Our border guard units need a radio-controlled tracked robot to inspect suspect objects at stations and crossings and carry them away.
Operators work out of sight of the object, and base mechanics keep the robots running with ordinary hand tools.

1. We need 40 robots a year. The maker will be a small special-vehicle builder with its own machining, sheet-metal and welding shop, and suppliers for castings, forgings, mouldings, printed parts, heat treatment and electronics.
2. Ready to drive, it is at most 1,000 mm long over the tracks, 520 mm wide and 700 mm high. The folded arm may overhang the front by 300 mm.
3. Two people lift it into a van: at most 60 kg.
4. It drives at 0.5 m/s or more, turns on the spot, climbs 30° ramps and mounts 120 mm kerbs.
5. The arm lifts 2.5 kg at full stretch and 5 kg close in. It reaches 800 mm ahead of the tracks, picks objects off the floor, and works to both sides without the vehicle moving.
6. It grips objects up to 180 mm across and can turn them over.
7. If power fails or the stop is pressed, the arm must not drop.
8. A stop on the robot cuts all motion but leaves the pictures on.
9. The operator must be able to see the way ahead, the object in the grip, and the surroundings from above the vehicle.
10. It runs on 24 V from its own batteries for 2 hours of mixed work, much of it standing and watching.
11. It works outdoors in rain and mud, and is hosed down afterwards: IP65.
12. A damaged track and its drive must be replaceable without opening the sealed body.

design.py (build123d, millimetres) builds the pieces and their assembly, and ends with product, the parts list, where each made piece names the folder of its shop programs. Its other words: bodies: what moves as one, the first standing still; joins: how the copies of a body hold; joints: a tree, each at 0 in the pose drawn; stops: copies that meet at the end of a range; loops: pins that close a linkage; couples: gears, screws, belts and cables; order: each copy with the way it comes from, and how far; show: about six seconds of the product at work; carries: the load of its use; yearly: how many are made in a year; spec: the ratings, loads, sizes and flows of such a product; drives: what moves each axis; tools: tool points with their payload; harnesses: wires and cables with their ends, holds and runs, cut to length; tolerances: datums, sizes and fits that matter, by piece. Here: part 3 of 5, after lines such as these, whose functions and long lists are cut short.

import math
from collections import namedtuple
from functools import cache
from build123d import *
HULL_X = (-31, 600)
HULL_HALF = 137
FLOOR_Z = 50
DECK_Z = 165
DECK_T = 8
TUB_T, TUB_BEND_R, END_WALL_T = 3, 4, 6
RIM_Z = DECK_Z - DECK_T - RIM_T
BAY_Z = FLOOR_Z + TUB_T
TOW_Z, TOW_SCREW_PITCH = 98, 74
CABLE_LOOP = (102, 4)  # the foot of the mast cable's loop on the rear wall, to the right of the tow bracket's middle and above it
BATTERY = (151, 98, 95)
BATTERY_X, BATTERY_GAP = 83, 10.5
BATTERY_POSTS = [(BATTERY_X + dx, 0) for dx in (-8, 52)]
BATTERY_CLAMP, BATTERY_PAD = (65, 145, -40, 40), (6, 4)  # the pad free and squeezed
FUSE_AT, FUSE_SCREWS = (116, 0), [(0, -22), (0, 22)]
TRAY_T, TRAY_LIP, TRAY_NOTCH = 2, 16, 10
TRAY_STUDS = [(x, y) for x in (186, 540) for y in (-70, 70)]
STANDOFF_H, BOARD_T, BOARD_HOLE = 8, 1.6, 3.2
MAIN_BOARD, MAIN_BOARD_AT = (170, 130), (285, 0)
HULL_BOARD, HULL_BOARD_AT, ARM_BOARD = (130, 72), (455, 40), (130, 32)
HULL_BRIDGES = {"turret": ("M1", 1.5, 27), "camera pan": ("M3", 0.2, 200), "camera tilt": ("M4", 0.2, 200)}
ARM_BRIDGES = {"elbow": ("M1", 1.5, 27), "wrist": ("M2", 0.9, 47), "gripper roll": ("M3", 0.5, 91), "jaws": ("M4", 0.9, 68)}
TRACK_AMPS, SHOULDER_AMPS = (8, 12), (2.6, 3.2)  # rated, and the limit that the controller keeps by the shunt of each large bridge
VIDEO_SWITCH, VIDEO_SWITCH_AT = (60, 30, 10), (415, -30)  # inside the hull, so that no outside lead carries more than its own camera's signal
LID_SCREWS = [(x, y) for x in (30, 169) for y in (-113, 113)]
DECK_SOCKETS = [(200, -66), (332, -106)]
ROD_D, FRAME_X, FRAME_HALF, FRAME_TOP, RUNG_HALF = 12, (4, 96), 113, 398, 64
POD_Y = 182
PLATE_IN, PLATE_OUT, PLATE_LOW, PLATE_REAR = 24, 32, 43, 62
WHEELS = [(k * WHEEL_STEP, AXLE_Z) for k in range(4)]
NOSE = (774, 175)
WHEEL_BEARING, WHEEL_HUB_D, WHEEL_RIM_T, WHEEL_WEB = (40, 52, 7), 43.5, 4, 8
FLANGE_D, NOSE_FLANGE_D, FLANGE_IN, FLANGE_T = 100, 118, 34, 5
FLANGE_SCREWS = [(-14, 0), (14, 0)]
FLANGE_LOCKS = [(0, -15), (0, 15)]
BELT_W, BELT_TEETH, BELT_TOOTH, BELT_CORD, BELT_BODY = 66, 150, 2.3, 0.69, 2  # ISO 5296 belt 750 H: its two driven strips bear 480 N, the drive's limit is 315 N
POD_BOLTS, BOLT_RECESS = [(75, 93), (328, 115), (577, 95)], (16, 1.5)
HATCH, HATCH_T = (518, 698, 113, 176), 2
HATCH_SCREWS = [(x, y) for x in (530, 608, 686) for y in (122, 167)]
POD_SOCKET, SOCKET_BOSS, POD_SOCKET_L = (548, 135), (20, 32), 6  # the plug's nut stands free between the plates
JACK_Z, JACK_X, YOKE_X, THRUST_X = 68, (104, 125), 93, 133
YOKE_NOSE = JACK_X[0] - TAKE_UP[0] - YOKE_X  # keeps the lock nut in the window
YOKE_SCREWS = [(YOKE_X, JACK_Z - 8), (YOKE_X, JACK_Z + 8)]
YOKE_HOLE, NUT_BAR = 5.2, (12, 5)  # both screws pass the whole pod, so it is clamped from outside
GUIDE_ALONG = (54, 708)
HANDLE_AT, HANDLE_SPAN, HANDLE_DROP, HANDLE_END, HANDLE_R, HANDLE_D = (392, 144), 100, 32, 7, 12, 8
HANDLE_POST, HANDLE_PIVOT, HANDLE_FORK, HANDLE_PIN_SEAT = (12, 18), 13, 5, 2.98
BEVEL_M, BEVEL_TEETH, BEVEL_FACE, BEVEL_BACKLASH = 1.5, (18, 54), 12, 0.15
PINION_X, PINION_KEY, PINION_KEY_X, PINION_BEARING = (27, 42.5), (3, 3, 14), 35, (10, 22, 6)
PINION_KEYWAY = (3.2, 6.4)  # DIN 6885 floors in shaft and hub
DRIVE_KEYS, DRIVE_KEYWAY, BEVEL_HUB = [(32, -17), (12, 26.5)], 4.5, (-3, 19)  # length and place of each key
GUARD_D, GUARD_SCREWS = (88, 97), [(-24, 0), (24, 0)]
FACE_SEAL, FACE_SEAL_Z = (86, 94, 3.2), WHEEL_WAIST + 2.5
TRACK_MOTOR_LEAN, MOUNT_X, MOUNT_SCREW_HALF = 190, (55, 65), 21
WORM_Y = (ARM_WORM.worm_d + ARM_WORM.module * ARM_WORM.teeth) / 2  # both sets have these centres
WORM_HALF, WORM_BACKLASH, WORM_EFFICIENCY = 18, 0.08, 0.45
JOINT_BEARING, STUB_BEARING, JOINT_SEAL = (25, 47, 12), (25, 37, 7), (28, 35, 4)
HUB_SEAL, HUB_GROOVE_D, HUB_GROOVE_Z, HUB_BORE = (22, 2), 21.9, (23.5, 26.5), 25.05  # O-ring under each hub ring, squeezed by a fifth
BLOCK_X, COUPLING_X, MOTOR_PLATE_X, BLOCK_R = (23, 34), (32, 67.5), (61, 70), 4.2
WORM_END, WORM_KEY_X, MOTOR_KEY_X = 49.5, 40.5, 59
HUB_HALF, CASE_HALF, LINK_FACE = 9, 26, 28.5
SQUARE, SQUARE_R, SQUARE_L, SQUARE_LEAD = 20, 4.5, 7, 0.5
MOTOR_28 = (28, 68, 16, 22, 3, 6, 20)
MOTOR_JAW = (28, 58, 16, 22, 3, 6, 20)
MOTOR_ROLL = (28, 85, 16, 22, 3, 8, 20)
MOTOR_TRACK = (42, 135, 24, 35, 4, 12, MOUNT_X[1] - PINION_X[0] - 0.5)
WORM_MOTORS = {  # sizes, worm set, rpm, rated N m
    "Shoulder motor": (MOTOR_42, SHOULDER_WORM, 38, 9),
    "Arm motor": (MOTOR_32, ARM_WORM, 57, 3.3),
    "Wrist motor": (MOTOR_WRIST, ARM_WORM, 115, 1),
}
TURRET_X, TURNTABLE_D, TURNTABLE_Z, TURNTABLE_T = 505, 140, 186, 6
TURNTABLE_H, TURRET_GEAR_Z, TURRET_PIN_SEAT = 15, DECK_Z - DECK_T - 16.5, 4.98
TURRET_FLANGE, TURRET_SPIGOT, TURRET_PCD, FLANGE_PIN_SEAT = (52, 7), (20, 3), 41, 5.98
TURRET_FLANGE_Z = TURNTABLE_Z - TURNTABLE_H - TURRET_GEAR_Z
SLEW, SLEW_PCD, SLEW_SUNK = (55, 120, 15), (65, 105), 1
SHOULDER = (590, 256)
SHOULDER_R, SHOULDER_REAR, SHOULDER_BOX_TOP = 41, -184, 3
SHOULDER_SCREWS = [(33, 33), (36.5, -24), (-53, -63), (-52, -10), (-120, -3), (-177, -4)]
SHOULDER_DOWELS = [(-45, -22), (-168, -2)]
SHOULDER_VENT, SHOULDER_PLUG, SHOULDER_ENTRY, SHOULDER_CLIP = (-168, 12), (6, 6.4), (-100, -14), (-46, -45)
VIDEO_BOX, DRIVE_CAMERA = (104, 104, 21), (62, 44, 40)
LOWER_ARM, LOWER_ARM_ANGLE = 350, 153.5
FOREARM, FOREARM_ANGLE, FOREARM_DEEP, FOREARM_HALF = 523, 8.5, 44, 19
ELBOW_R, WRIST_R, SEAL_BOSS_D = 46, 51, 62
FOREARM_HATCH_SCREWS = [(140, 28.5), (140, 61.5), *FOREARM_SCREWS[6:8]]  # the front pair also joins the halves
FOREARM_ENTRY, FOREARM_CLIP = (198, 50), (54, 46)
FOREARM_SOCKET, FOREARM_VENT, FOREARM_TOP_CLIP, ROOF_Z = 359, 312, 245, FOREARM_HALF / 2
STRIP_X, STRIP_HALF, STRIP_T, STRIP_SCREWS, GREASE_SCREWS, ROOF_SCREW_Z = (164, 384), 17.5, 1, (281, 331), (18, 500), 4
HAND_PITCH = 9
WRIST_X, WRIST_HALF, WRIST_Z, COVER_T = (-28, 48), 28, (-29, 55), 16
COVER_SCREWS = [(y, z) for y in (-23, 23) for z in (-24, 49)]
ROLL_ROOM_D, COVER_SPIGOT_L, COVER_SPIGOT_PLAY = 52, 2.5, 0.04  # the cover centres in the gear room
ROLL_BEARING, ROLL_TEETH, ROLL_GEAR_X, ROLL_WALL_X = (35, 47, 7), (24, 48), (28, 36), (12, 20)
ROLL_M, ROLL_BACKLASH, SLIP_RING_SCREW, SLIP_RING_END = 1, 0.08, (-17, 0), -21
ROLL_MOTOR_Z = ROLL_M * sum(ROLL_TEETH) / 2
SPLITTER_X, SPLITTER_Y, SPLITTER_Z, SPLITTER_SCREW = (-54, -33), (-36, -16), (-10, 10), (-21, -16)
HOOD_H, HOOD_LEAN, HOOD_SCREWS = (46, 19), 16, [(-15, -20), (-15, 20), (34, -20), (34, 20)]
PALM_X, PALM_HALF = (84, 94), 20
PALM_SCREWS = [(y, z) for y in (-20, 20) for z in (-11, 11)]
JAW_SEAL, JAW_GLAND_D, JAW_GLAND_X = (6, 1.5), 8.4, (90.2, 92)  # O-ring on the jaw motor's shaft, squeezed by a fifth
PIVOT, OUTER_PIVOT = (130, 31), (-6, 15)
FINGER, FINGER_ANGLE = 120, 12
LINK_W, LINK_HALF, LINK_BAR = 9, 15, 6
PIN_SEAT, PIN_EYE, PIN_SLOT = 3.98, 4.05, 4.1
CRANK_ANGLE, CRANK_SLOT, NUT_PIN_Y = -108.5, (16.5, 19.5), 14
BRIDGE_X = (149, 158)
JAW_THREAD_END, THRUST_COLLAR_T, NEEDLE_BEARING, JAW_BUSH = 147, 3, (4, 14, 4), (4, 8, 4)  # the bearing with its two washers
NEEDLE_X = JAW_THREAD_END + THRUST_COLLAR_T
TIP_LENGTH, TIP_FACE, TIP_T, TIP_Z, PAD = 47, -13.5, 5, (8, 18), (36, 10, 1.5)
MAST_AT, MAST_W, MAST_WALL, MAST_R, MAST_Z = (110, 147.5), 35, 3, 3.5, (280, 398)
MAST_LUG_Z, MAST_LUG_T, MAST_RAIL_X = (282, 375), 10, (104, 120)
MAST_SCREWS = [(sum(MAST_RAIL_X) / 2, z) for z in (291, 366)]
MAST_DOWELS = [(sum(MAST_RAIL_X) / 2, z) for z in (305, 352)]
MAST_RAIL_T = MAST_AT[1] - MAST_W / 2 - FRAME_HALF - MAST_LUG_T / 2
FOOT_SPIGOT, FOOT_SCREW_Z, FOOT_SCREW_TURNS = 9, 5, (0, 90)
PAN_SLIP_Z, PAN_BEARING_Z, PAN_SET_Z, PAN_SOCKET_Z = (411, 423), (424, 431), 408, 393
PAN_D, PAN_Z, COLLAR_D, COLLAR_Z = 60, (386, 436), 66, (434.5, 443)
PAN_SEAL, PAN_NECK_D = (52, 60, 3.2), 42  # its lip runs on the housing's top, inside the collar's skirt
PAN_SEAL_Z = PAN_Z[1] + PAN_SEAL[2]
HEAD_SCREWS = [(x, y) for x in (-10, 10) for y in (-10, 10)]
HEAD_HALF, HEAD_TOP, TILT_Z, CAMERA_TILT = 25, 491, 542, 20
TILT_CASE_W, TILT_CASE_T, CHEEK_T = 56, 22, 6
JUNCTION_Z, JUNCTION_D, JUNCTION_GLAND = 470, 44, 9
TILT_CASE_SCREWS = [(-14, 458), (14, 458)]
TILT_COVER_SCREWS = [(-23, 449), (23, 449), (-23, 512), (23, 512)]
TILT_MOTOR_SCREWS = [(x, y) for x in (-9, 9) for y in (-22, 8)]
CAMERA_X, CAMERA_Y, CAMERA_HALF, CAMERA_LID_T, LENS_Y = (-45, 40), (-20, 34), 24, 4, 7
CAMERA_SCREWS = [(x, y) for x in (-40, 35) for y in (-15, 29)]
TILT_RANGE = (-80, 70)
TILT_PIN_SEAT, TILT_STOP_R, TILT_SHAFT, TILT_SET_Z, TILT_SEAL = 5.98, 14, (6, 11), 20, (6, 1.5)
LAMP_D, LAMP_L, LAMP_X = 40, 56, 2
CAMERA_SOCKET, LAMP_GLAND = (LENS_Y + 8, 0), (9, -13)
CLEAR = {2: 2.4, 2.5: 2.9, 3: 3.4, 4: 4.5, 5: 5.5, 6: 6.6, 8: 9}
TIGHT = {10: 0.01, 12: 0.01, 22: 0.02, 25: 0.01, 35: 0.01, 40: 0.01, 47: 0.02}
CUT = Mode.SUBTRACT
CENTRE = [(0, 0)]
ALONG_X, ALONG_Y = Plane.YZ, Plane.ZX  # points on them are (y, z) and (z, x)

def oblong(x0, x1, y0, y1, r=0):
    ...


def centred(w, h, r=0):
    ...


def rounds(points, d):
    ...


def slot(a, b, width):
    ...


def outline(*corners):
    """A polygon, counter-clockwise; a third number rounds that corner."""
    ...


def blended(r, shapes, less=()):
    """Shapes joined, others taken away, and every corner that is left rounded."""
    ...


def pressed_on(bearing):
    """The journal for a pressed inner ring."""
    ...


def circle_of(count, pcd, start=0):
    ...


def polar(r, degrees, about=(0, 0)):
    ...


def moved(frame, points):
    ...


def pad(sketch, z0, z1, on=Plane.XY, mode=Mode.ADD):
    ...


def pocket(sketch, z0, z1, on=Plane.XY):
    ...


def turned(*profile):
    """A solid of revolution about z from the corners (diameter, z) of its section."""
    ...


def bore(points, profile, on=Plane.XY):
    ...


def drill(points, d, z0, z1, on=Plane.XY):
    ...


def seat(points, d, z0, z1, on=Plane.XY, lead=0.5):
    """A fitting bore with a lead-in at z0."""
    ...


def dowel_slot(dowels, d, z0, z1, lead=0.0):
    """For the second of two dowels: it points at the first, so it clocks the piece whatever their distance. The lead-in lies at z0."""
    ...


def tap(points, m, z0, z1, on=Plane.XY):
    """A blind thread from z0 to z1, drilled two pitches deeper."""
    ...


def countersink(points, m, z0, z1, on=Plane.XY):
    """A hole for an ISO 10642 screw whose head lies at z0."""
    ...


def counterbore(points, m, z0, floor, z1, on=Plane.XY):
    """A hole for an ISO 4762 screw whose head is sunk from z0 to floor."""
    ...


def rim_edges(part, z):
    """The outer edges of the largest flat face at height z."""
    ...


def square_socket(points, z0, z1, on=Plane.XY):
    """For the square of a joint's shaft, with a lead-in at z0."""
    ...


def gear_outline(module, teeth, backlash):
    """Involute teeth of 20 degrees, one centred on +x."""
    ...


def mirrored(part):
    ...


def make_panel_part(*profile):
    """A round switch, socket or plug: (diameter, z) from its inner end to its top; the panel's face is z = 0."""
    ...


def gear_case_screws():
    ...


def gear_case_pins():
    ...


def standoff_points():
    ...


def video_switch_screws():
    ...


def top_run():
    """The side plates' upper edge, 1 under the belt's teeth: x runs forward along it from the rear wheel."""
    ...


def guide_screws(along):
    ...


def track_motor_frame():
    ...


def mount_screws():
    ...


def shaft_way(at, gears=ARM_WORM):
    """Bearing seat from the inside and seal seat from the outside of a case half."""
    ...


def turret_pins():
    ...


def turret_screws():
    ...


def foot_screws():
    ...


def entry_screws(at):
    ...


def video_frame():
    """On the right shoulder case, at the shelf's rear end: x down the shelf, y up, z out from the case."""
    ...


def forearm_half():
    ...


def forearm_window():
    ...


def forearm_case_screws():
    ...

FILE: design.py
def make_left_forearm_case():
    top = WORM_Y + FOREARM_DEEP / 2
    with BuildPart() as case:
        add(forearm_half())
        pad(rounds([(FOREARM, 0)], SEAL_BOSS_D), FOREARM_HALF, CASE_HALF)
        shaft_way((FOREARM, 0))
        counterbore(forearm_case_screws(), 3, FOREARM_HALF, 13.5, 0)
        pocket(oblong(*forearm_window()), 0, FOREARM_HALF)  # the board comes out here
        tap(FOREARM_HATCH_SCREWS[:2], 3, FOREARM_HALF, FOREARM_HALF - 4.8)
        drill(FOREARM_HATCH_SCREWS[2:], CLEAR[3], 0, FOREARM_HALF)
        tap([FOREARM_CLIP], 4, FOREARM_HALF, FOREARM_HALF - 5.1)
        pocket(oblong(FOREARM_SOCKET - 10.5, FOREARM_SOCKET + 10.5, WORM_Y, top - 4, BLOCK_R), 0, 16.5)
        drill([(ROOF_Z, FOREARM_SOCKET)], 12, top, top - 6, ALONG_Y)  # M12 x 1 socket
        drill([(ROOF_Z, FOREARM_VENT)], 5, top, top - 6, ALONG_Y)
        drill([(ROOF_Z, FOREARM_TOP_CLIP)], 4, top, top - 6, ALONG_Y)
        drill([(ROOF_SCREW_Z, x) for x in STRIP_SCREWS + GREASE_SCREWS], 3, top, top - 9, ALONG_Y)
    return mirrored(case.part)


def make_forearm_strip():
    with BuildPart() as strip:
        pad(oblong(*STRIP_X, -STRIP_HALF, STRIP_HALF, 2), 0, STRIP_T)
        for x, d in ((FOREARM_SOCKET, 12.2), (FOREARM_VENT, CLEAR[5]), (FOREARM_TOP_CLIP, CLEAR[4])):
            drill([(x, ROOF_Z)], d, 0, STRIP_T)
        drill([(x, ROOF_SCREW_Z) for x in STRIP_SCREWS], CLEAR[3], 0, STRIP_T)
    return strip.part


# ---------------------------------------------------------------- Wrist and gripper

def wrist_section():
    return oblong(-WRIST_HALF, WRIST_HALF, *WRIST_Z, 4)


def make_wrist_housing():
    rear, front = WRIST_X
    motor, wall = [(0, ROLL_MOTOR_Z)], ROLL_WALL_X[1]
    with BuildPart() as housing:
        pad(wrist_section(), rear, front, ALONG_X)
        pocket(blended(3, [rounds(CENTRE, ROLL_ROOM_D), rounds(motor, 31)]), wall, front, ALONG_X)  # gear room
        seat(CENTRE, ROLL_BEARING[1] - TIGHT[ROLL_BEARING[1]], wall, wall - ROLL_BEARING[2], ALONG_X)
        drill(CENTRE, 42, wall, wall - ROLL_BEARING[2] - 1, ALONG_X)
        drill(CENTRE, 16, SLIP_RING_END - 1, wall, ALONG_X)  # the slip ring lies wholly inside
        drill(CENTRE, 8, rear, wall, ALONG_X)  # M8 gland of its lead
        bore(motor, [(29, rear), (29, ROLL_WALL_X[0]), (MOTOR_ROLL[2], ROLL_WALL_X[0]), (MOTOR_ROLL[2], wall)], ALONG_X)
        drill(moved(Pos(*motor[0]), circle_of(4, MOTOR_ROLL[3], 45)), CLEAR[3], *ROLL_WALL_X, ALONG_X)
        tap(COVER_SCREWS, 3, front, front - 9, ALONG_X)
        tap([SPLITTER_SCREW], 4, rear, rear + 8, ALONG_X)
        square_socket(CENTRE, -WRIST_HALF, SQUARE_L + 0.5 - WRIST_HALF, ALONG_Y)  # deeper than the square, so that the screw clamps the hub ring
        counterbore(CENTRE, 6, WRIST_HALF, -16, -WRIST_HALF, ALONG_Y)
        bore([SLIP_RING_SCREW], [(CLEAR[4], WRIST_Z[0]), (CLEAR[4], -17), (4, -17), (4, 0)])
        tap(HOOD_SCREWS, 3, WRIST_Z[1], WRIST_Z[1] - 8)
        drill([(ROLL_GEAR_X[0] - 3.5, -2.3)], 5.5, WRIST_Z[1], ROLL_MOTOR_Z)  # reaches the pinion's set screw
    return housing.part


def make_wrist_cover():
    with BuildPart() as cover:
        pad(wrist_section(), 0, COVER_T)
        chamfer(rim_edges(cover, COVER_T), 1)
        pad(rounds(CENTRE, ROLL_ROOM_D - COVER_SPIGOT_PLAY), -COVER_SPIGOT_L, 0)  # keeps both roll bearings in line
        chamfer(rim_edges(cover, -COVER_SPIGOT_L), 0.5)
        seat(CENTRE, ROLL_BEARING[1], -COVER_SPIGOT_L, ROLL_BEARING[2])
        seat(CENTRE, ROLL_BEARING[1], COVER_T, COVER_T - 7)
        drill(CENTRE, 43, 0, COVER_T)
        counterbore(COVER_SCREWS, 3, COVER_T, 9, 0)
    return cover.part


def make_roll_spindle():
    d, slide, rear, front = pressed_on(ROLL_BEARING), ROLL_BEARING[0] - 0.01, ROLL_WALL_X[1] - ROLL_BEARING[2], PALM_X[0]
    with BuildPart() as spindle:
        add(turned((8, rear), (slide - 2, rear), (slide, rear + 1), (slide, WRIST_X[1] - 1), (d, WRIST_X[1]), (d, front - 16), (40, front - 16), (40, front - 5),
                   (54, front - 5), (54, front), (29, front), (29, rear + 3), (8, rear + 3)))
        pocket(oblong(ROLL_BEARING[0] / 2 - 0.5, d, -10, 10), 38, 46)  # flat for the gear's set screw
        drill(PALM_SCREWS, CLEAR[3], front - 5, front)
    return spindle.part


def make_roll_gear():
    rear, front = ROLL_WALL_X[1], WRIST_X[1]
    with BuildPart() as gear:
        pad(gear_outline(ROLL_M, ROLL_TEETH[1], ROLL_BACKLASH), *ROLL_GEAR_X)
        add(turned((0, rear), (38.5, rear), (38.5, rear + 1), (45, rear + 1), (45, front - 1), (38.5, front - 1), (38.5, front), (0, front)))
        seat(CENTRE, ROLL_BEARING[0] + 0.05, front, rear)
        drill([(0, 42)], 4, 0, 23, ALONG_X)
    return gear.part


def make_roll_pinion():
    with BuildPart() as pinion:
        pad(gear_outline(ROLL_M, ROLL_TEETH[0], ROLL_BACKLASH), *ROLL_GEAR_X)
        pad(rounds(CENTRE, 16), ROLL_GEAR_X[0] - 7, ROLL_GEAR_X[0])
        drill(CENTRE, MOTOR_ROLL[5], ROLL_GEAR_X[0] - 7, ROLL_GEAR_X[1])
        drill([(0, ROLL_GEAR_X[0] - 3.5)], 4, 0, 8, ALONG_X)
    return pinion.part


def finger_pivots(side):
    return [(PIVOT[0], side * PIVOT[1]), (PIVOT[0] + OUTER_PIVOT[0], side * (PIVOT[1] + OUTER_PIVOT[1]))]


def bridge_screws():
    return [(sum(BRIDGE_X) / 2, y) for y in (-9, 9)]


def make_palm():
    rear, front = PALM_X
    edge = [(rear, 28), (front + 8, 28, 7), (116, 53, 4), (131, 53, 5), (139, 24, 7), (BRIDGE_X[1] + 1, 14, 3)]
    with BuildPart() as palm:
        pad(outline(*[(c[0], -c[1], *c[2:]) for c in edge], *edge[::-1]), -PALM_HALF, PALM_HALF)
        pocket(oblong(front, 170, -60, 60), -LINK_HALF - 0.1, LINK_HALF + 0.1)
        bore(CENTRE, [(28.2, rear), (28.2, rear + 4), (MOTOR_JAW[2], rear + 4), (MOTOR_JAW[2], JAW_GLAND_X[0]), (7, JAW_GLAND_X[0]), (7, front)], ALONG_X)
        drill(CENTRE, JAW_GLAND_D, *JAW_GLAND_X, ALONG_X)  # the motor's pilot closes it
        drill(circle_of(4, MOTOR_JAW[3], 45), CLEAR[3], rear, front, ALONG_X)
        drill(PALM_SCREWS, 3, rear, front, ALONG_X)
        drill(finger_pivots(1) + finger_pivots(-1), PIN_SEAT, -PALM_HALF, PALM_HALF)
        for side in (-1, 1):
            countersink(bridge_screws(), 3, side * PALM_HALF, 0)
    return palm.part


def make_palm_bridge():
    half = LINK_HALF + 0.08
    with BuildPart() as bridge:
        pad(oblong(*BRIDGE_X, -13, 13, 1), -half, half)
        drill(CENTRE, JAW_BUSH[1], *BRIDGE_X, ALONG_X)
        drill(CENTRE, NEEDLE_BEARING[1] + 0.5, BRIDGE_X[0], NEEDLE_X + NEEDLE_BEARING[2], ALONG_X)
        for side in (-1, 1):
            tap(bridge_screws(), 3, side * half, side * 6)
    return bridge.part


def make_jaw_screw():
    rear, shoulder = PALM_X[1] + 1.05, JAW_THREAD_END  # between thrust washer and thrust collar
    with BuildPart() as screw:
        add(turned((6, rear), (15, rear), (15, rear + 17), (6.2, rear + 17), (6.2, rear + 20), (8, rear + 20), (8, shoulder), (3.96, shoulder),
                   (3.96, BRIDGE_X[1] - 0.5), (3, BRIDGE_X[1]), (0, BRIDGE_X[1]), (0, rear + 14), (6, rear + 14)))
        drill([(0, rear + 8)], 4, 0, 8, ALONG_X)
    return screw.part


def make_thrust_collar():  # turns with the jaw screw and spreads the gripping thrust over the needle bearing
    with BuildPart() as collar:
        pad(rounds(CENTRE, NEEDLE_BEARING[1]), 0, THRUST_COLLAR_T)
        chamfer(collar.edges().filter_by(GeomType.CIRCLE), 0.3)
        drill(CENTRE, NEEDLE_BEARING[0], 0, THRUST_COLLAR_T)
    return collar.part


def make_jaw_nut():
    with BuildPart() as nut:
        pad(centred(12, 2 * NUT_PIN_Y + 9, 2), -LINK_HALF, LINK_HALF)
        for side in (-1, 1):
            pocket(oblong(side * 6, side * 24, -5, 5, 2.2), -6, 6, ALONG_X)  # its round corners clear the crank's end
        drill([(0, -NUT_PIN_Y), (0, NUT_PIN_Y)], PIN_SEAT, -LINK_HALF, LINK_HALF)
        drill(CENTRE, 8, -6, 6, ALONG_X)
    return nut.part


def link_fork():
    pocket(oblong(LINK_BAR - LINK_HALF, LINK_HALF - LINK_BAR, 10, FINGER + 20, 4.5), -LINK_W, LINK_W, ALONG_Y)


def make_outer_finger_link():
    with BuildPart() as link:
        pad(slot((0, 0), (FINGER, 0), LINK_W), -LINK_HALF, LINK_HALF)
        link_fork()
        drill([(0, 0), (FINGER, 0)], PIN_EYE, -LINK_HALF, LINK_HALF)
    return link.part


def make_inner_finger_link():
    with BuildPart() as link:
        add(make_outer_finger_link())
        pad(blended(3.2, [slot((0, 0), polar(CRANK_SLOT[1], CRANK_ANGLE), LINK_W), slot((0, 0), (20, 0), LINK_W)]), -4, 4)  # crank
        link_fork()
        pocket(slot(*[polar(r, CRANK_ANGLE) for r in CRANK_SLOT], PIN_SLOT), -4, 4)
        drill(CENTRE, PIN_EYE, -4, 4)
    return link.part


def make_finger_tip():
    half = LINK_HALF - LINK_BAR - 0.1
    with BuildPart() as tip:
        pad(outline((-4, TIP_FACE), (15, TIP_FACE), (15, TIP_FACE + TIP_T), (10, TIP_FACE + TIP_T, 4.2), (10, 0, 5), (0, 21, 4), (-13, 19, 4), (-4, -6, 4.2)), -half, half)
        pad(oblong(-1, TIP_LENGTH, TIP_FACE, TIP_FACE + TIP_T), -TIP_Z[1], TIP_Z[1])
        pocket(oblong(-TIP_Z[0], TIP_Z[0], 14, TIP_LENGTH + 10, 4.5), TIP_FACE, 0, ALONG_Y)
        drill([(0, 0), OUTER_PIVOT], PIN_SEAT, -half, half)
    return tip.part


def make_grip_pad():
    with BuildPart() as grip:
        pad(centred(*PAD[:2], 1), 0, PAD[2])
    return grip.part


def hood_camera_frame():
    """At the lens, z along the line of sight."""
    return Pos(WRIST_X[1] - 3, 0, 9.5) * Rot(0, 90 + HOOD_LEAN, 0)


def make_camera_hood():
    rear, front = WRIST_X
    with BuildPart() as hood:
        pad(oblong(rear, front, -WRIST_HALF + 2, WRIST_HALF - 2, 3), 0, HOOD_H[1] - 2)
        pad(outline((0, rear), (HOOD_H[0], rear + 4, 2), (HOOD_H[1], front, 2), (0, front)), -14, 14, ALONG_Y)
        add(hood_camera_frame() * make_panel_part((7, -100), (7, -45), (14.3, -45), (14.3, 10)), mode=CUT)
        counterbore(HOOD_SCREWS, 3, HOOD_H[0], 6, 0)
    return hood.part

# ---------------------------------------------------------------- Mast and camera head

def make_mast_lug():  # stands edge-on to the frame's post and is welded down both sides
    with BuildPart() as lug:
        pad(oblong(FRAME_X[1] + ROD_D / 2, MAST_RAIL_X[1] + 2, *MAST_LUG_Z, 3), 0, MAST_LUG_T)
        drill(MAST_SCREWS, CLEAR[6], 0, MAST_LUG_T)
        drill(MAST_DOWELS[:1], 6, 0, MAST_LUG_T)
        dowel_slot(MAST_DOWELS, 6, 0, MAST_LUG_T)
    return lug.part


def make_mast_rail():  # welded all round to the mast tube
    with BuildPart() as rail:
        pad(oblong(*MAST_RAIL_X, *MAST_LUG_Z, 3), -MAST_RAIL_T, 0)
        drill(MAST_SCREWS, 6, 0, -MAST_RAIL_T)
        drill(MAST_DOWELS, FLANGE_PIN_SEAT, 0, -MAST_RAIL_T)
    return rail.part


def make_mast_tube():
    with BuildPart() as tube:
        pad(centred(MAST_W, MAST_W, MAST_R), *MAST_Z)
        pocket(centred(MAST_W - 2 * MAST_WALL, MAST_W - 2 * MAST_WALL, MAST_R - MAST_WALL), *MAST_Z)
        for turn in FOOT_SCREW_TURNS:
            drill([(0, MAST_Z[0] + FOOT_SCREW_Z)], CLEAR[3], 0, MAST_W, ALONG_X.rotated((0, 0, turn)))
    return tube.part


def make_mast_foot():
    inside = MAST_W - 2 * MAST_WALL - 0.2
    with BuildPart() as foot:
        pad(centred(MAST_W, MAST_W, MAST_R), -3, 0)
        pad(centred(inside, inside, 2), 0, FOOT_SPIGOT)
        for turn in FOOT_SCREW_TURNS:
            drill([(0, FOOT_SCREW_Z)], 3, inside / 2, 0, ALONG_X.rotated((0, 0, turn)))
        drill(CENTRE, 12, -3, FOOT_SPIGOT)  # M12 x 1 socket
    return foot.part


def pan_set_screws():
    """Thread, length, height, radius of the tip and directions of the set screws round the pan housing."""
    return [(3, 5, PAN_BEARING_Z[1] + 1.5, 24.5, (0, 90, 180, 270)),  # lie over the bearing's outer ring and keep the head on
            (4, 6, sum(PAN_SLIP_Z) / 2, 23.95, (90,)),  # holds the slip ring
            (6, 6, PAN_SET_Z, 24, (0,)),  # shuts the way to the spindle's set screw
            (4, 12, PAN_SOCKET_Z, MAST_W / 2, (0, 90))]  # press the tube into a corner of its socket


def make_pan_housing():
    low, top = PAN_Z
    wall, d, shoulder = MAST_Z[1], WHEEL_BEARING[1], PAN_BEARING_Z[0]
    with BuildPart() as housing:
        add(turned((MOTOR_28[2], low), (PAN_D - 6, low), (PAN_D, low + 3), (PAN_D, top), (d + 1, top), (d, top - 0.5), (d, shoulder), (48, shoulder), (48, wall + 4), (MOTOR_28[2], wall + 4)))
        pocket(centred(MAST_W + 0.2, MAST_W + 0.2, MAST_R), low, wall)
        drill(circle_of(4, MOTOR_28[3]), CLEAR[3], wall, wall + 4)
        drill([polar(17.5, 45)], 5.5, wall, wall + 4)  # leads of the slip ring
        for m, _, z, _, turns in pan_set_screws():
            for turn in turns:
                drill([(0, z)], m, 0, PAN_D, ALONG_X.rotated((0, 0, turn)))
    return housing.part


def make_pan_spindle():
    low, (seat_z, shoulder), d = PAN_SET_Z - 3, PAN_BEARING_Z, pressed_on(WHEEL_BEARING)
    with BuildPart() as spindle:
        add(turned((6, low), (13, low), (14, low + 0.5), (14, seat_z), (d - 1, seat_z), (d, seat_z + 0.5), (d, shoulder), (PAN_NECK_D, shoulder), (PAN_NECK_D, PAN_SEAL_Z),
                   (PAN_SEAL[1], PAN_SEAL_Z), (PAN_SEAL[1], PAN_SEAL_Z - 2), (PAN_D + 1, PAN_SEAL_Z - 2), (PAN_D + 1, COLLAR_Z[0]),  # seal's seat and skirt
                   (COLLAR_D, COLLAR_Z[0]), (COLLAR_D, COLLAR_Z[1] - 1), (COLLAR_D - 2, COLLAR_Z[1]), (0, COLLAR_Z[1]), (0, low + 14), (6, low + 14)))
        drill([(0, PAN_SET_Z)], 3, 0, 7, ALONG_X)
        drill([(0, -12)], 5.5, seat_z, COLLAR_Z[1])  # leads
        countersink(HEAD_SCREWS, 4, seat_z, COLLAR_Z[1])
    return spindle.part


def make_head_base():
    """Drawn from the side, as are the tilt case, its cover and the cheek."""
    low = COLLAR_Z[1]
    with BuildPart() as base:
        pad(outline((-HEAD_HALF, low), (HEAD_HALF, low), (HEAD_HALF, HEAD_TOP, 20), (-HEAD_HALF, HEAD_TOP, 20)), -HEAD_HALF, HEAD_HALF)
        drill([(0, JUNCTION_Z)], 22, HEAD_HALF, -15)  # room for the leads
        drill([(12, 0)], 9, low, JUNCTION_Z, ALONG_Y)
        tap(HEAD_SCREWS, 4, low, low + 12, ALONG_Y)
        for side in (-1, 1):
            tap(TILT_CASE_SCREWS, 4, side * HEAD_HALF, side * (HEAD_HALF - 9))
    return base.part


def head_side(width):
    with BuildSketch() as side:
        add(oblong(-width / 2, width / 2, COLLAR_Z[1] + 1, TILT_Z))
        fillet(side.vertices().group_by(Axis.Y)[0], 4)
        add(rounds([(0, TILT_Z)], width))
    return side.sketch


def make_tilt_case():
    with BuildPart() as case:
        pad(head_side(TILT_CASE_W), 0, TILT_CASE_T)
        pocket(oblong(-19, 19, COLLAR_Z[1] + 9, TILT_Z + 16, 4.5), 3, TILT_CASE_T)
        bore([(0, TILT_Z)], [(6.4, 0), (6.4, 1), (8.4, 1), (8.4, 3)])  # O-ring 6 x 1.5, squeezed by a fifth
        drill([(0, JUNCTION_Z)], 18, 0, 3)
        drill(TILT_CASE_SCREWS, CLEAR[4], 0, 3)
        countersink(moved(Pos(0, TILT_Z), TILT_MOTOR_SCREWS), 3, 0, 3)
        tap(TILT_COVER_SCREWS, 3, TILT_CASE_T, TILT_CASE_T - 7)
    return case.part


def make_tilt_cover():
    with BuildPart() as cover:
        pad(head_side(TILT_CASE_W), 0, 3)
        chamfer(rim_edges(cover, 3), 1)
        pad(rounds([(0, JUNCTION_Z)], JUNCTION_D), 3, 17)  # junction for the camera's cable
        chamfer(rim_edges(cover, 17), 2)
        drill([(0, JUNCTION_Z)], 36, 0, 14)
        drill([(JUNCTION_Z, JUNCTION_GLAND)], 8, 0, -25, ALONG_X)  # M8 gland
        countersink(TILT_COVER_SCREWS, 3, 3, 0)
    return cover.part


def make_head_cheek():
    play = 0.2
    low, high = (angle - 90 - CAMERA_TILT - math.copysign(math.degrees(play / TILT_STOP_R), angle) for angle in TILT_RANGE)
    with BuildPart() as cheek:
        pad(head_side(2 * HEAD_HALF), 0, CHEEK_T)
        drill(TILT_CASE_SCREWS, CLEAR[4], 0, CHEEK_T)
        drill([(0, TILT_Z)], 8, 0, CHEEK_T)
        with BuildSketch():  # its ends stop the camera's pin
            with BuildLine(mode=Mode.PRIVATE) as path:
                CenterArc((0, TILT_Z), TILT_STOP_R, low, high - low)
            SlotArc(path.edge(), 4 + 2 * play)
        extrude(amount=CHEEK_T, mode=CUT)
    return cheek.part


def make_camera_case():
    (rear, front), (low, top) = CAMERA_X, CAMERA_Y
    open_z = CAMERA_LID_T - CAMERA_HALF
    with BuildPart() as case:
        pad(outline((rear, low, 4), (front, low, 4), (front, top - 3, 5.5), (front + 14, top - 3), (front + 14, top), (rear, top, 4)), open_z, CAMERA_HALF)
        pocket(blended(5.5, [oblong(rear + 3, front - 5, low + 3, top - 9)], [rounds(CAMERA_SCREWS[::2], 11)]), open_z, 14.5)
        tap(CAMERA_SCREWS, 3, open_z, open_z + 7)
        drill(CENTRE, TILT_SHAFT[0], 16.2, CAMERA_HALF)  # blind, so that no water passes the shaft's flat
        bore([(TILT_SET_Z, 0)], [(3.4, low), (3.4, -9), (3, -9), (3, 0)], ALONG_Y)
        bore([(LENS_Y, -2)], [(30.2, front), (30.2, front - 2), (26, front - 2), (26, front - 6)], ALONG_X)
        drill([CAMERA_SOCKET], 12, rear, rear + 4, ALONG_X)  # M12 x 1 socket
        drill([LAMP_GLAND], 8, rear, rear + 6, ALONG_X)  # M8 gland
        drill([(0, LAMP_X)], 8, top, top - 10, ALONG_Y)
    return case.part


def make_camera_lid():
    with BuildPart() as lid:
        pad(oblong(*CAMERA_X, *CAMERA_Y, 4), 0, CAMERA_LID_T)
        countersink(CAMERA_SCREWS + [(-14, LENS_Y), (14, LENS_Y)], 3, 0, CAMERA_LID_T)
        drill(CENTRE, TILT_PIN_SEAT, 0, CAMERA_LID_T)
        drill([(0, -TILT_STOP_R)], PIN_SEAT, 0, CAMERA_LID_T)
    return lid.part


# ---------------------------------------------------------------- Putting it together

PLACES, BODIES, JOINS, SEALED = {}, {"hull": []}, [], []
JOINTS, STOPS, COUPLES, LOOPS, DRIVES = [], [], [], [], []
SIDE = Rot(90, 0, 0)  # stands a side view up: its z then points to the robot's right
FLIP = Rot(180, 0, 0)
TO_X, TO_Y = Rot(0, 90, 0), Rot(-90, 0, 0)
UP, DOWN = (0, 0, 1), (0, 0, -1)

TURRET_FRAME = Pos(TURRET_X, 0, TURRET_GEAR_Z) * Rot(0, 0, 180)
SHOULDER_FRAME = Pos(SHOULDER[0], 0, SHOULDER[1]) * SIDE
LOWER_ARM_FRAME = SHOULDER_FRAME * Rot(0, 0, LOWER_ARM_ANGLE)
FOREARM_FRAME = LOWER_ARM_FRAME * Pos(LOWER_ARM, 0) * Rot(0, 0, FOREARM_ANGLE - LOWER_ARM_ANGLE)
HAND_FRAME = Pos((FOREARM_FRAME * Pos(FOREARM, 0, -LINK_FACE - WRIST_HALF)).position) * Rot(0, HAND_PITCH, 0)
VIDEO_BOX_FRAME = SHOULDER_FRAME * video_frame() * Pos(62, DRIVE_CAMERA[2], 70) * TO_Y
MAST_FRAME = Pos(*MAST_AT)
MAST_LUG_FRAME = Pos(0, FRAME_HALF + MAST_LUG_T / 2, 0) * SIDE
HEAD_FRAME = MAST_FRAME * SIDE
CAMERA_FRAME = HEAD_FRAME * Pos(0, TILT_Z) * Rot(0, 0, -CAMERA_TILT)


def point(frame, *local):
    return [round(v, 4) for v in (frame * Pos(*local or (0, 0, 0))).position]


def heading(frame, *local):
    return [round(v, 6) for v in (frame * Pos(*local)).position - frame.position]


def copy_of(piece, body, place):
    PLACES.setdefault(piece, []).append(place)
    name = f"{piece}-{len(PLACES[piece])}"
    BODIES.setdefault(body, []).append(name)
    return name


def place_of(name):
    piece, number = name.rsplit("-", 1)
    return PLACES[piece][int(number) - 1]


def hinge(name, on, moves, frame, axis=UP, limits=None, **more):
    JOINTS.append({"name": name, "type": "hinge", "on": on, "moves": moves, "at": point(frame), "axis": heading(frame, *axis), **({"range": list(limits)} if limits else {}), **more})


def driven(joint, by, rated, speed):
    """Its peak is what the bridge's current limit lets the motor give."""
    small = {name: (amps, 64 / kilohms) for name, (_, amps, kilohms) in {**HULL_BRIDGES, **ARM_BRIDGES}.items()}
    amps, limit = {**small, "shoulder": SHOULDER_AMPS}[joint]
    DRIVES.append({"joint": joint, "by": by, "rated": rated, "peak": round(rated * limit / amps, 1), "speed": speed})


class Bench:
    """A sub-assembly: its steps in order, and the body that its pieces belong to unless another is named."""

    def __init__(self, name, body):
        self.name, self.body, self.steps = name, body, []

    def step(self, names, way, travel=700, **more):
        self.steps.append({"put": names, "from": list(way), "travel": travel, **more} if self.steps else {"put": names})

    def put(self, piece, *places, way=UP, body=None, travel=700, **joins):
        """Copies that each come from their own direction way; joins: press="Post-1" and the like."""
        names, batches = [copy_of(piece, body or self.body, place) for place in places], {}
        for name, place in zip(names, places):
            batches.setdefault(tuple(heading(place, *way)), []).append(name)
            for kind, others in joins.items():
                JOINS.extend([name, other, kind] for other in ([others] if isinstance(others, str) else others))
        for direction, batch in batches.items():
            self.step(batch, direction, travel)
        return names[0] if len(names) == 1 else names

    def screws(self, piece, frame, points=CENTRE, z=0, under=False, body=None):
        length = float(piece.rpartition("x")[2])
        return self.put(piece, *[frame * Pos(x, y, z) * (FLIP if under else Pos()) for x, y in points], body=body, travel=length + 12)

    def unit(self, way, *parts):
        """The fixed and the moving part of a bought unit, each (piece, body, place), in one step."""
        names = [copy_of(*part) for part in parts]
        self.step(names, heading(parts[0][2], *way))
        return names

    def bearing(self, kind, place, outer_body, inner_body, shaft, way=UP):
        outer, inner = self.unit(way, (f"{kind} outer ring", outer_body, place), (f"{kind} inner ring", inner_body, place))
        if shaft:
            JOINS.append([inner, shaft, "press"])
        return outer

    def take(self, other, way):
        first = not self.steps
        self.steps.append({"group": other.name, "steps": other.steps})
        self.steps.append({"put": ["@" + other.name], **({} if first else {"from": list(way), "travel": 1200})})


def worm_drive(joint, frame, case_body, link_body, angle, shaft_piece, motor_piece, sense, bench=None):
    """Worm cartridge and wheel shaft, in mesh; angle: how the link's shaft stands in the case; bench: one that has the shaft already."""
    (motor, gears, rpm, torque), rotor = WORM_MOTORS[motor_piece], f"{joint} worm"
    along = frame * Plane((0, WORM_Y, 0), x_dir=(0, -1, 0), z_dir=(1, 0, 0)).location
    spun, turned_to = along * Rot(0, 0, gears.teeth * (angle - 90)), frame * Rot(0, 0, angle)
    face, key = Pos(0, 0, MOTOR_PLATE_X[1]) * FLIP, "Key {}x{}x{}".format(*gears.key)

    def own(piece):
        return (gears.prefix + piece).capitalize()

    drive = Bench(f"{joint} motor", case_body)
    by = drive.unit(UP, (motor_piece, case_body, along * face), (motor_piece + " shaft", rotor, spun * face))
    drive.put(key, spun * Pos(gears.keyway[0], 0, MOTOR_KEY_X) * TO_X, body=rotor, travel=30)
    drive.put(own("motor plate"), frame * Pos(0, WORM_Y), way=(-1, 0, 0))
    drive.screws(f"Cap screw M{motor[4]}x10", along * face, circle_of(4, motor[3], 45), 4.5)
    cartridge = Bench(f"{joint} cartridge", case_body)
    worm = cartridge.put(own("worm"), spun, body=rotor)
    for turn in (0, 180):
        cartridge.bearing(own("worm bearing"), along * Rot(turn, 0, 0) * Pos(0, 0, BLOCK_X[0]), case_body, rotor, worm)
    cartridge.put(key, spun * Pos(gears.keyway[0], 0, WORM_KEY_X) * TO_X, body=rotor, travel=30)
    for turn in (0, 180):
        cartridge.put(own("worm shim"), along * Rot(turn, 0, 0) * Pos(0, 0, BLOCK_X[0] + gears.bearing[2]))
        cartridge.put(own("worm block"), frame * Pos(0, WORM_Y) * Rot(0, 0, turn), way=(1, 0, 0))
    cartridge.put(own("coupling"), spun, body=rotor)
    cartridge.screws("Set screw M3x4", spun * Rot(0, 0, 180) * ALONG_X.location, [(0, WORM_KEY_X)], gears.shaft / 2 + 4, body=rotor)
    cartridge.take(drive, heading(along, *UP))
    if not bench:
        bench = Bench(f"{joint} gears", link_body)
        bench.put(shaft_piece, turned_to)
    shaft = f"{shaft_piece}-{len(PLACES[shaft_piece])}"
    wheel = bench.put(own("worm wheel"), turned_to, way=DOWN, body=link_body, press=shaft)
    for kind, side in zip({"Joint shaft": ("Joint", "Joint"), "Wrist shaft": ("Stub", "Joint"), "Turret shaft": ("Stub",)}[shaft_piece], (FLIP, Pos())):
        bench.bearing(f"{kind} bearing", frame * side * Pos(0, 0, HUB_HALF), case_body, link_body, shaft)
        if kind == "Joint":
            bench.put("Hub seal", frame * side * Pos(0, 0, sum(HUB_GROOVE_Z) / 2), body=link_body, travel=30)
    bench.take(cartridge, heading(frame, 0, 1, 0))
    hinge(rotor, case_body, rotor, along)
    COUPLES.append({"follows": rotor, "drive": joint, "ratio": sense * gears.teeth, "between": [worm, wheel]})
    driven(joint, by, round(torque * gears.teeth * WORM_EFFICIENCY), round(6 * rpm / gears.teeth, 1))
    return bench


def clip(bench, cable_d, place, screw="Button screw M4x8", kind="Cable clip"):
    bench.put(f"{kind} {cable_d}", place)
    bench.screws(screw, place, z=2)


def pod_socket_frame(side):
    return Pos(POD_SOCKET[0], side * HULL_HALF, POD_SOCKET[1]) * Rot(-90 * side, 0, 0)


def build_hull():
    hull = Bench("hull", "hull")
    tub = hull.put("Hull tub", Pos())
    rear = hull.put("Rear wall", ALONG_X.offset(HULL_X[0]).location, way=DOWN, weld=tub)  # TIG, all round
    front = hull.put("Front wall", ALONG_X.offset(HULL_X[1] - END_WALL_T).location, weld=tub)
    hull.put("Pod boss", *[Pos(x, s * HULL_HALF, z) * Rot(-90 * s, 0, 0) for s in (-1, 1) for x, z in POD_BOLTS], weld=tub)
    walls = [pod_socket_frame(side) for side in (-1, 1)]
    hull.put("Socket boss", *walls, weld=tub)
    hull.put("Hull rim", Pos(0, 0, RIM_Z), weld=[tub, rear, front])
    hull.put("Clinch stud", *[Pos(x, y, FLOOR_Z) for x, y in BATTERY_POSTS + TRAY_STUDS], way=DOWN, press=tub)
    tow = Plane((HULL_X[0], 0, TOW_Z), x_dir=(0, -1, 0), z_dir=(-1, 0, 0)).location
    hull.put("Blind nut", *[tow * Pos(0, s * TOW_SCREW_PITCH / 2, -END_WALL_T) * FLIP for s in (-1, 1)], travel=60, press=rear)
    hull.put("Tow bracket", tow)
    hull.screws("Button screw M5x16", tow, [(0, s * TOW_SCREW_PITCH / 2) for s in (-1, 1)], 5)
    hull.put("Track socket", *[wall * Pos(0, 0, SOCKET_BOSS[1]) for wall in walls])
    hull.put("Tie base", Pos(455, -100, BAY_Z), Pos(455, 100, BAY_Z), Pos(365, HULL_HALF - TUB_T, 110) * SIDE, travel=40, glue=tub)
    hull.put("Tie base", tow * Pos(*CABLE_LOOP), travel=40, glue=rear)
    shelf = BAY_Z + TRAY_T
    tray = Bench("electronics", "hull")
    plate = tray.put("Electronics tray", Pos(0, 0, BAY_Z))
    tray.put("Clinch standoff", *[Pos(x, y, BAY_Z) for x, y in standoff_points() + video_switch_screws()], way=DOWN, press=plate)
    tray.put("Main board", Pos(*MAIN_BOARD_AT, BAY_Z + STANDOFF_H))
    tray.put("Hull driver board", Pos(*HULL_BOARD_AT, BAY_Z + STANDOFF_H))
    tray.screws("Cap screw M3x6", Pos(), standoff_points(), BAY_Z + STANDOFF_H + BOARD_T)
    tray.put("Video switch", Pos(*VIDEO_SWITCH_AT, BAY_Z + STANDOFF_H) * Rot(0, 0, 180))
    tray.screws("Cap screw M3x6", Pos(), video_switch_screws(), BAY_Z + STANDOFF_H + 2)
    hull.take(tray, UP)
    hull.put("Tray nut", *[Pos(x, y, shelf) for x, y in TRAY_STUDS])
    hull.put("Battery tray", Pos(BATTERY_X, 0, BAY_Z))
    hull.put("Battery post", *[Pos(x, y, shelf) for x, y in BATTERY_POSTS])
    for name, side in (("right", -1), ("left", 1)):
        pack, place = Bench(f"{name} battery", "hull"), Pos(BATTERY_X, side * (BATTERY[1] + BATTERY_GAP) / 2, shelf)
        pack.put("Lifting strap", place, glue=pack.put("Battery", place))
        hull.take(pack, UP)
    hull.put("Battery pad", Pos(0, 0, shelf + BATTERY[2]))
    clamp = Pos(0, 0, shelf + BATTERY[2] + BATTERY_PAD[1])
    hull.put("Battery clamp", clamp)
    hull.screws("Cap screw M4x10", clamp, BATTERY_POSTS, 3)
    hull.put("Fuse holder", clamp * Pos(*FUSE_AT, 3))
    hull.screws("Cap screw M3x6", clamp * Pos(*FUSE_AT), FUSE_SCREWS, 6)
    return hull


def build_plate(name, hand, frame, outer):
    """A pod's side plate; the outer one carries the handle."""
    plate, way = Bench(f"{name} pod's {hand.lower()} plate", "hull"), 1 if hand == "Right" else -1
    plate.put(f"{hand} track plate", frame)
    if outer:
        face = frame * Pos(*HANDLE_AT, way * PLATE_OUT) * Rot(0, 90 - 90 * way, 0)
        ends, pivot = [(s * HANDLE_SPAN / 2, 0) for s in (-1, 1)], face * Pos(0, 0, HANDLE_PIVOT)
        posts = plate.put("Handle post", *[face * Pos(*at) for at in ends])
        plate.screws("Cap screw M4x12", face, ends, PLATE_IN - PLATE_OUT, True)
        handle = plate.put("Carry handle", pivot, body=f"{name} handle")
        for post, s in zip(posts, (-1, 1)):
            plate.put("Dowel pin 3x12", pivot * Pos(s * (HANDLE_SPAN / 2 - 6), 0) * Rot(0, 90 * s, 0), travel=30, press=post)
        hinge(f"{name} handle", "hull", f"{name} handle", pivot, (-1, 0, 0), (-4, 90), holds_by="hand")
        STOPS.append({"joint": f"{name} handle", "at": 90, "between": [handle, posts[0]]})
    return plate


def fit_sprocket(bench, name, hub, body):
    """A sprocket half with its bearing, and the seal whose lip runs on the gear guard."""
    sprocket = Bench(name, body)
    half = sprocket.put("Sprocket half", hub)
    sprocket.put("Face seal", hub * Pos(0, 0, FACE_SEAL_Z) * FLIP, press=half)
    sprocket.bearing("Wheel bearing", hub * Pos(0, 0, PLATE_IN), "hull", body, half)
    bench.take(sprocket, heading(hub, *UP))
    return half


def fit_hatch(bench, piece, frame, way):
    bench.put(piece, frame * Pos(0, 0, way * (PLATE_OUT - HATCH_T / 2) - HATCH_T / 2), way=(0, 0, way))
    bench.screws("Button screw M4x8", frame, HATCH_SCREWS, way * PLATE_OUT, way < 0)


def pod_frame(side):
    return Pos(0, side * POD_Y, 0) * SIDE


def build_pod(name, side, angles):
    """side: -1 right, 1 left; angles: how far each wheel stands turned, from the rear to the nose."""
    frame, pod = pod_frame(side), Bench(f"{name} pod", "hull")
    across, track, rotor = heading(frame, *UP), f"{name} track", f"{name} track rotor"
    bodies = [f"{name} wheel {k + 1}" for k in range(len(WHEELS))] + [track]
    hubs = [frame * Pos(*c) * Rot(0, 0, a) for c, a in zip(WHEELS + [NOSE], angles)]
    pod.take(build_plate(name, "Left", frame, side > 0), across)
    pod.put("Left tension cheek", frame)
    for body, hub in zip(bodies, hubs):
        wheel = Bench(body, body)
        if body == track:
            wheel.put("Drive shaft", hub)
            for length, z in DRIVE_KEYS:
                wheel.put(f"Key 5x5x{length}", hub * Pos(DRIVE_KEYWAY, 0, z) * TO_X)
            crown = wheel.put("Bevel wheel", hub * FLIP)
            halves = [fit_sprocket(wheel, f"{name} pod's left sprocket", hub * FLIP, track)]
        else:
            spool = wheel.put("Road wheel", hub)
            for end in (FLIP, Pos()):
                wheel.bearing("Wheel bearing", hub * end * Pos(0, 0, PLATE_IN), "hull", body, spool)
        pod.take(wheel, across)
        hinge(body, "hull", body, hub, DOWN)
    mount = frame * track_motor_frame()
    spun = mount * TO_X * Rot(0, 0, 180 / BEVEL_TEETH[0] + (angles[-1] - TRACK_MOTOR_LEAN) * BEVEL_TEETH[1] / BEVEL_TEETH[0])
    face, motor = Pos(0, 0, MOUNT_X[1]) * FLIP, Bench(f"{name} track motor", "hull")
    by = motor.unit(UP, ("Track motor", "hull", mount * TO_X * face), ("Track motor shaft", rotor, spun * face))
    seat_plate = motor.put("Track motor mount", mount, way=(-1, 0, 0))
    motor.screws("Cap screw M4x10", mount * TO_X * face, circle_of(4, MOTOR_TRACK[3], 45), 5)
    guard = Bench(f"{name} gear guard", "hull")
    case = guard.put("Gear guard", mount)
    JOINS.append([guard.bearing("Pinion bearing", mount * TO_X * Pos(0, 0, PINION_X[1]), "hull", rotor, None), case, "press"])
    SEALED.extend([(case, seat_plate), (by[0], seat_plate)])
    motor.take(guard, heading(spun, *DOWN))
    motor.screws("Cap screw M3x16", mount * ALONG_X.location, GUARD_SCREWS, MOUNT_X[1])
    motor.put("Key 3x3x14", spun * Pos(PINION_KEYWAY[0], 0, PINION_KEY_X) * TO_X, body=rotor, travel=20)
    pinion = motor.put("Bevel pinion", spun, way=DOWN, body=rotor, travel=30)
    motor.put("Pinion washer", spun * Pos(0, 0, PINION_X[0]) * FLIP, body=rotor, travel=30)
    motor.screws("Button screw M4x8", spun, z=PINION_X[0] - 1, under=True, body=rotor)
    pod.take(motor, across)
    hinge(rotor, "hull", rotor, spun)
    COUPLES.append({"follows": rotor, "drive": track, "ratio": -BEVEL_TEETH[1] / BEVEL_TEETH[0], "between": [pinion, crown]})
    DRIVES.append({"joint": track, "by": by, "rated": 11, "peak": 11 * TRACK_AMPS[1] / TRACK_AMPS[0], "speed": 660, "brake": True})
    halves.append(fit_sprocket(pod, f"{name} pod's right sprocket", hubs[-1], track))
    jack = Bench(f"{name} tensioner", "hull")
    jack.put("Jack screw", frame * Pos(THRUST_X - 5.9 - 5.3, JACK_Z) * TO_X)
    jack.put("Jack nut", frame * Pos(YOKE_X + YOKE_NOSE, JACK_Z) * TO_X, way=DOWN)
    jack.put("Tension yoke", frame * Pos(YOKE_X, JACK_Z), way=(-1, 0, 0))
    pod.put("Thrust block", frame * Pos(THRUST_X, JACK_Z))
    pod.take(jack, across)
    pod.put("Pod spacer", *[frame * Pos(*p) for p in POD_BOLTS])
    pod.put("Right tension cheek", frame)
    pod.take(build_plate(name, "Right", frame, side < 0), across)
    loop, edge = Bench(f"{name} belt", "hull"), frame * Pos(0, 0, -BELT_W / 2)
    belt = loop.put("Timing belt", edge)
    loop.put("Track belt", edge, overmould=belt)
    pod.take(loop, across)
    first = len(PLACES["Road wheel"]) - len(WHEELS) + 1
    COUPLES.extend({"follows": body, "drive": track, "between": [f"Road wheel-{first + k}", halves[k % 2]], "belt": belt} for k, body in enumerate(bodies[:-1]))
    pod.put("Tension nut bar", frame * Pos(0, 0, side * (PLATE_OUT + NUT_BAR[1] / 2) - NUT_BAR[1] / 2), way=(0, 0, side))
    pod.screws("Bright cap screw M5x70", frame, YOKE_SCREWS, -side * PLATE_OUT, side > 0)
    for way in (1, -1):
        outer, end = way != side, Pos() if way > 0 else FLIP
        pod.screws("Countersunk screw M4x16", frame, mount_screws(), way * PLATE_OUT, way < 0)
        for along in GUIDE_ALONG:
            pod.put("Belt guide", frame * top_run() * Pos(along, 0, way * PLATE_OUT) * Rot(0, 90 - 90 * way, 0))
            pod.screws("Countersunk screw M3x12", frame, guide_screws(along), way * (PLATE_OUT + 6), way < 0)
        for body, hub in zip(bodies, hubs):
            piece = "Nose flange" if body == track else "Front wheel flange" if outer and body == bodies[3] else "Wheel flange"
            disc = hub * end * Pos(0, 0, FLANGE_IN) * Rot(0, 0, 90 * (body == track))
            pod.put(piece, disc, body=body)
            pod.screws("Button screw M6x12", disc, FLANGE_SCREWS, FLANGE_T, body=body)
            if piece == "Front wheel flange":
                pod.screws("Button screw M4x12", disc, FLANGE_LOCKS, FLANGE_T, body=body)
    fit_hatch(pod, "Inner hatch", frame, side)
    return pod


def fit_pod(robot, name, side, angles):
    """Its motor is plugged to the hull through the outer hatch."""
    robot.take(build_pod(name, side, angles), (0, side, 0))
    robot.screws("Button screw M8x80", SIDE, POD_BOLTS, -side * (POD_Y + PLATE_OUT - BOLT_RECESS[1]), side > 0)
    plug = pod_socket_frame(side) * Pos(0, 0, SOCKET_BOSS[1] + POD_SOCKET_L) * Rot(0, 0, 90 * side)
    robot.steps.append({"put": [copy_of("Track plug", "hull", plug)], "path": [[0, 5.5 * side, 0], [0, 0, 22], [0, 100 * side, 0]]})
    fit_hatch(robot, "Outer hatch", pod_frame(side), -side)


def build_shoulder():
    frame, case = SHOULDER_FRAME, Bench("shoulder case", "turret")
    gears = worm_drive("shoulder", frame * Rot(0, 0, 180), "turret", "lower arm", LOWER_ARM_ANGLE - 180, "Joint shaft", "Shoulder motor", -1)
    left = case.put("Left shoulder case", frame)
    case.put("Dowel pin 3x10", *[frame * Pos(x, y, -5) for x, y in SHOULDER_DOWELS])
    case.take(gears, heading(frame, *UP))
    right = case.put("Right shoulder case", frame)
    case.screws("Cap screw M3x25", frame, SHOULDER_SCREWS, -18, True)
    case.put("Bulkhead connector", frame * Pos(*SHOULDER_ENTRY, -CASE_HALF) * FLIP)
    case.screws("Cap screw M3x8", frame, entry_screws(SHOULDER_ENTRY), -CASE_HALF - 3, True)
    for half, end in ((right, Pos()), (left, FLIP)):
        case.put("Joint seal", frame * end * Pos(0, 0, CASE_HALF - JOINT_SEAL[2]), press=half)
    case.put("Vent plug", *[frame * Pos(SHOULDER_VENT[0], SHOULDER_BOX_TOP, s * SHOULDER_VENT[1]) * TO_Y for s in (-1, 1)])
    case.put("Grease plug", *[frame * Pos(SHOULDER_PLUG[0], SHOULDER_R, s * SHOULDER_PLUG[1]) * TO_Y for s in (-1, 1)])
    table, hub, under_flange = Pos(TURRET_X, 0, TURNTABLE_Z), TURRET_FRAME * Rot(0, 0, 90), TURRET_FLANGE_Z - TURRET_FLANGE[1]
    turntable = case.put("Turntable", table, way=DOWN)
    case.screws("Countersunk screw M4x12", table, foot_screws(), -TURNTABLE_T, True)
    shaft = case.put("Turret shaft", hub, way=DOWN)
    case.screws("Cap screw M5x16", hub, turret_screws(), under_flange, True)
    in_hole, in_slot = (hub * Pos(x, y, under_flange) for x, y in turret_pins())
    case.put("Dowel pin 6x16", in_hole, way=DOWN, press=[shaft, turntable])
    case.put("Dowel pin 6x16", in_slot, way=DOWN, press=turntable)
    return case


def build_deck():
    deck, slew = Bench("deck", "hull"), Pos(TURRET_X, 0, DECK_Z - SLEW_SUNK)
    plate = deck.put("Deck", Pos(0, 0, DECK_Z))
    deck.put("Blind nut", *[Pos(x, y, DECK_Z - DECK_T) * FLIP for x, y in LID_SCREWS], press=plate)
    deck.put("M12 socket", *[Pos(x, y, DECK_Z) for x, y in DECK_SOCKETS])
    deck.unit(UP, ("Slewing bearing outer ring", "hull", slew), ("Slewing bearing inner ring", "turret", slew))
    deck.screws("Cap screw M5x16", slew, circle_of(8, SLEW_PCD[1], 22.5), 9.5)
    deck.put("Turret base ring", Pos(TURRET_X, 0, DECK_Z) * Rot(0, 0, 180))
    deck.take(build_shoulder(), UP)
    deck.screws("Cap screw M5x16", slew, circle_of(8, SLEW_PCD[0], 22.5), 5.5, True, "turret")
    worm_drive("turret", TURRET_FRAME, "hull", "turret", 90, "Turret shaft", "Arm motor", 1, deck)
    gearbox = Bench("turret gearbox", "hull")
    case = gearbox.put("Turret gear case", TURRET_FRAME)
    gearbox.put("Dowel pin 5x10", *[TURRET_FRAME * Pos(x, y, 11.5) for x, y in gear_case_pins()], press=case)
    deck.take(gearbox, DOWN)
    deck.screws("Cap screw M4x20", TURRET_FRAME, gear_case_screws(), 10.5, True)
    return deck
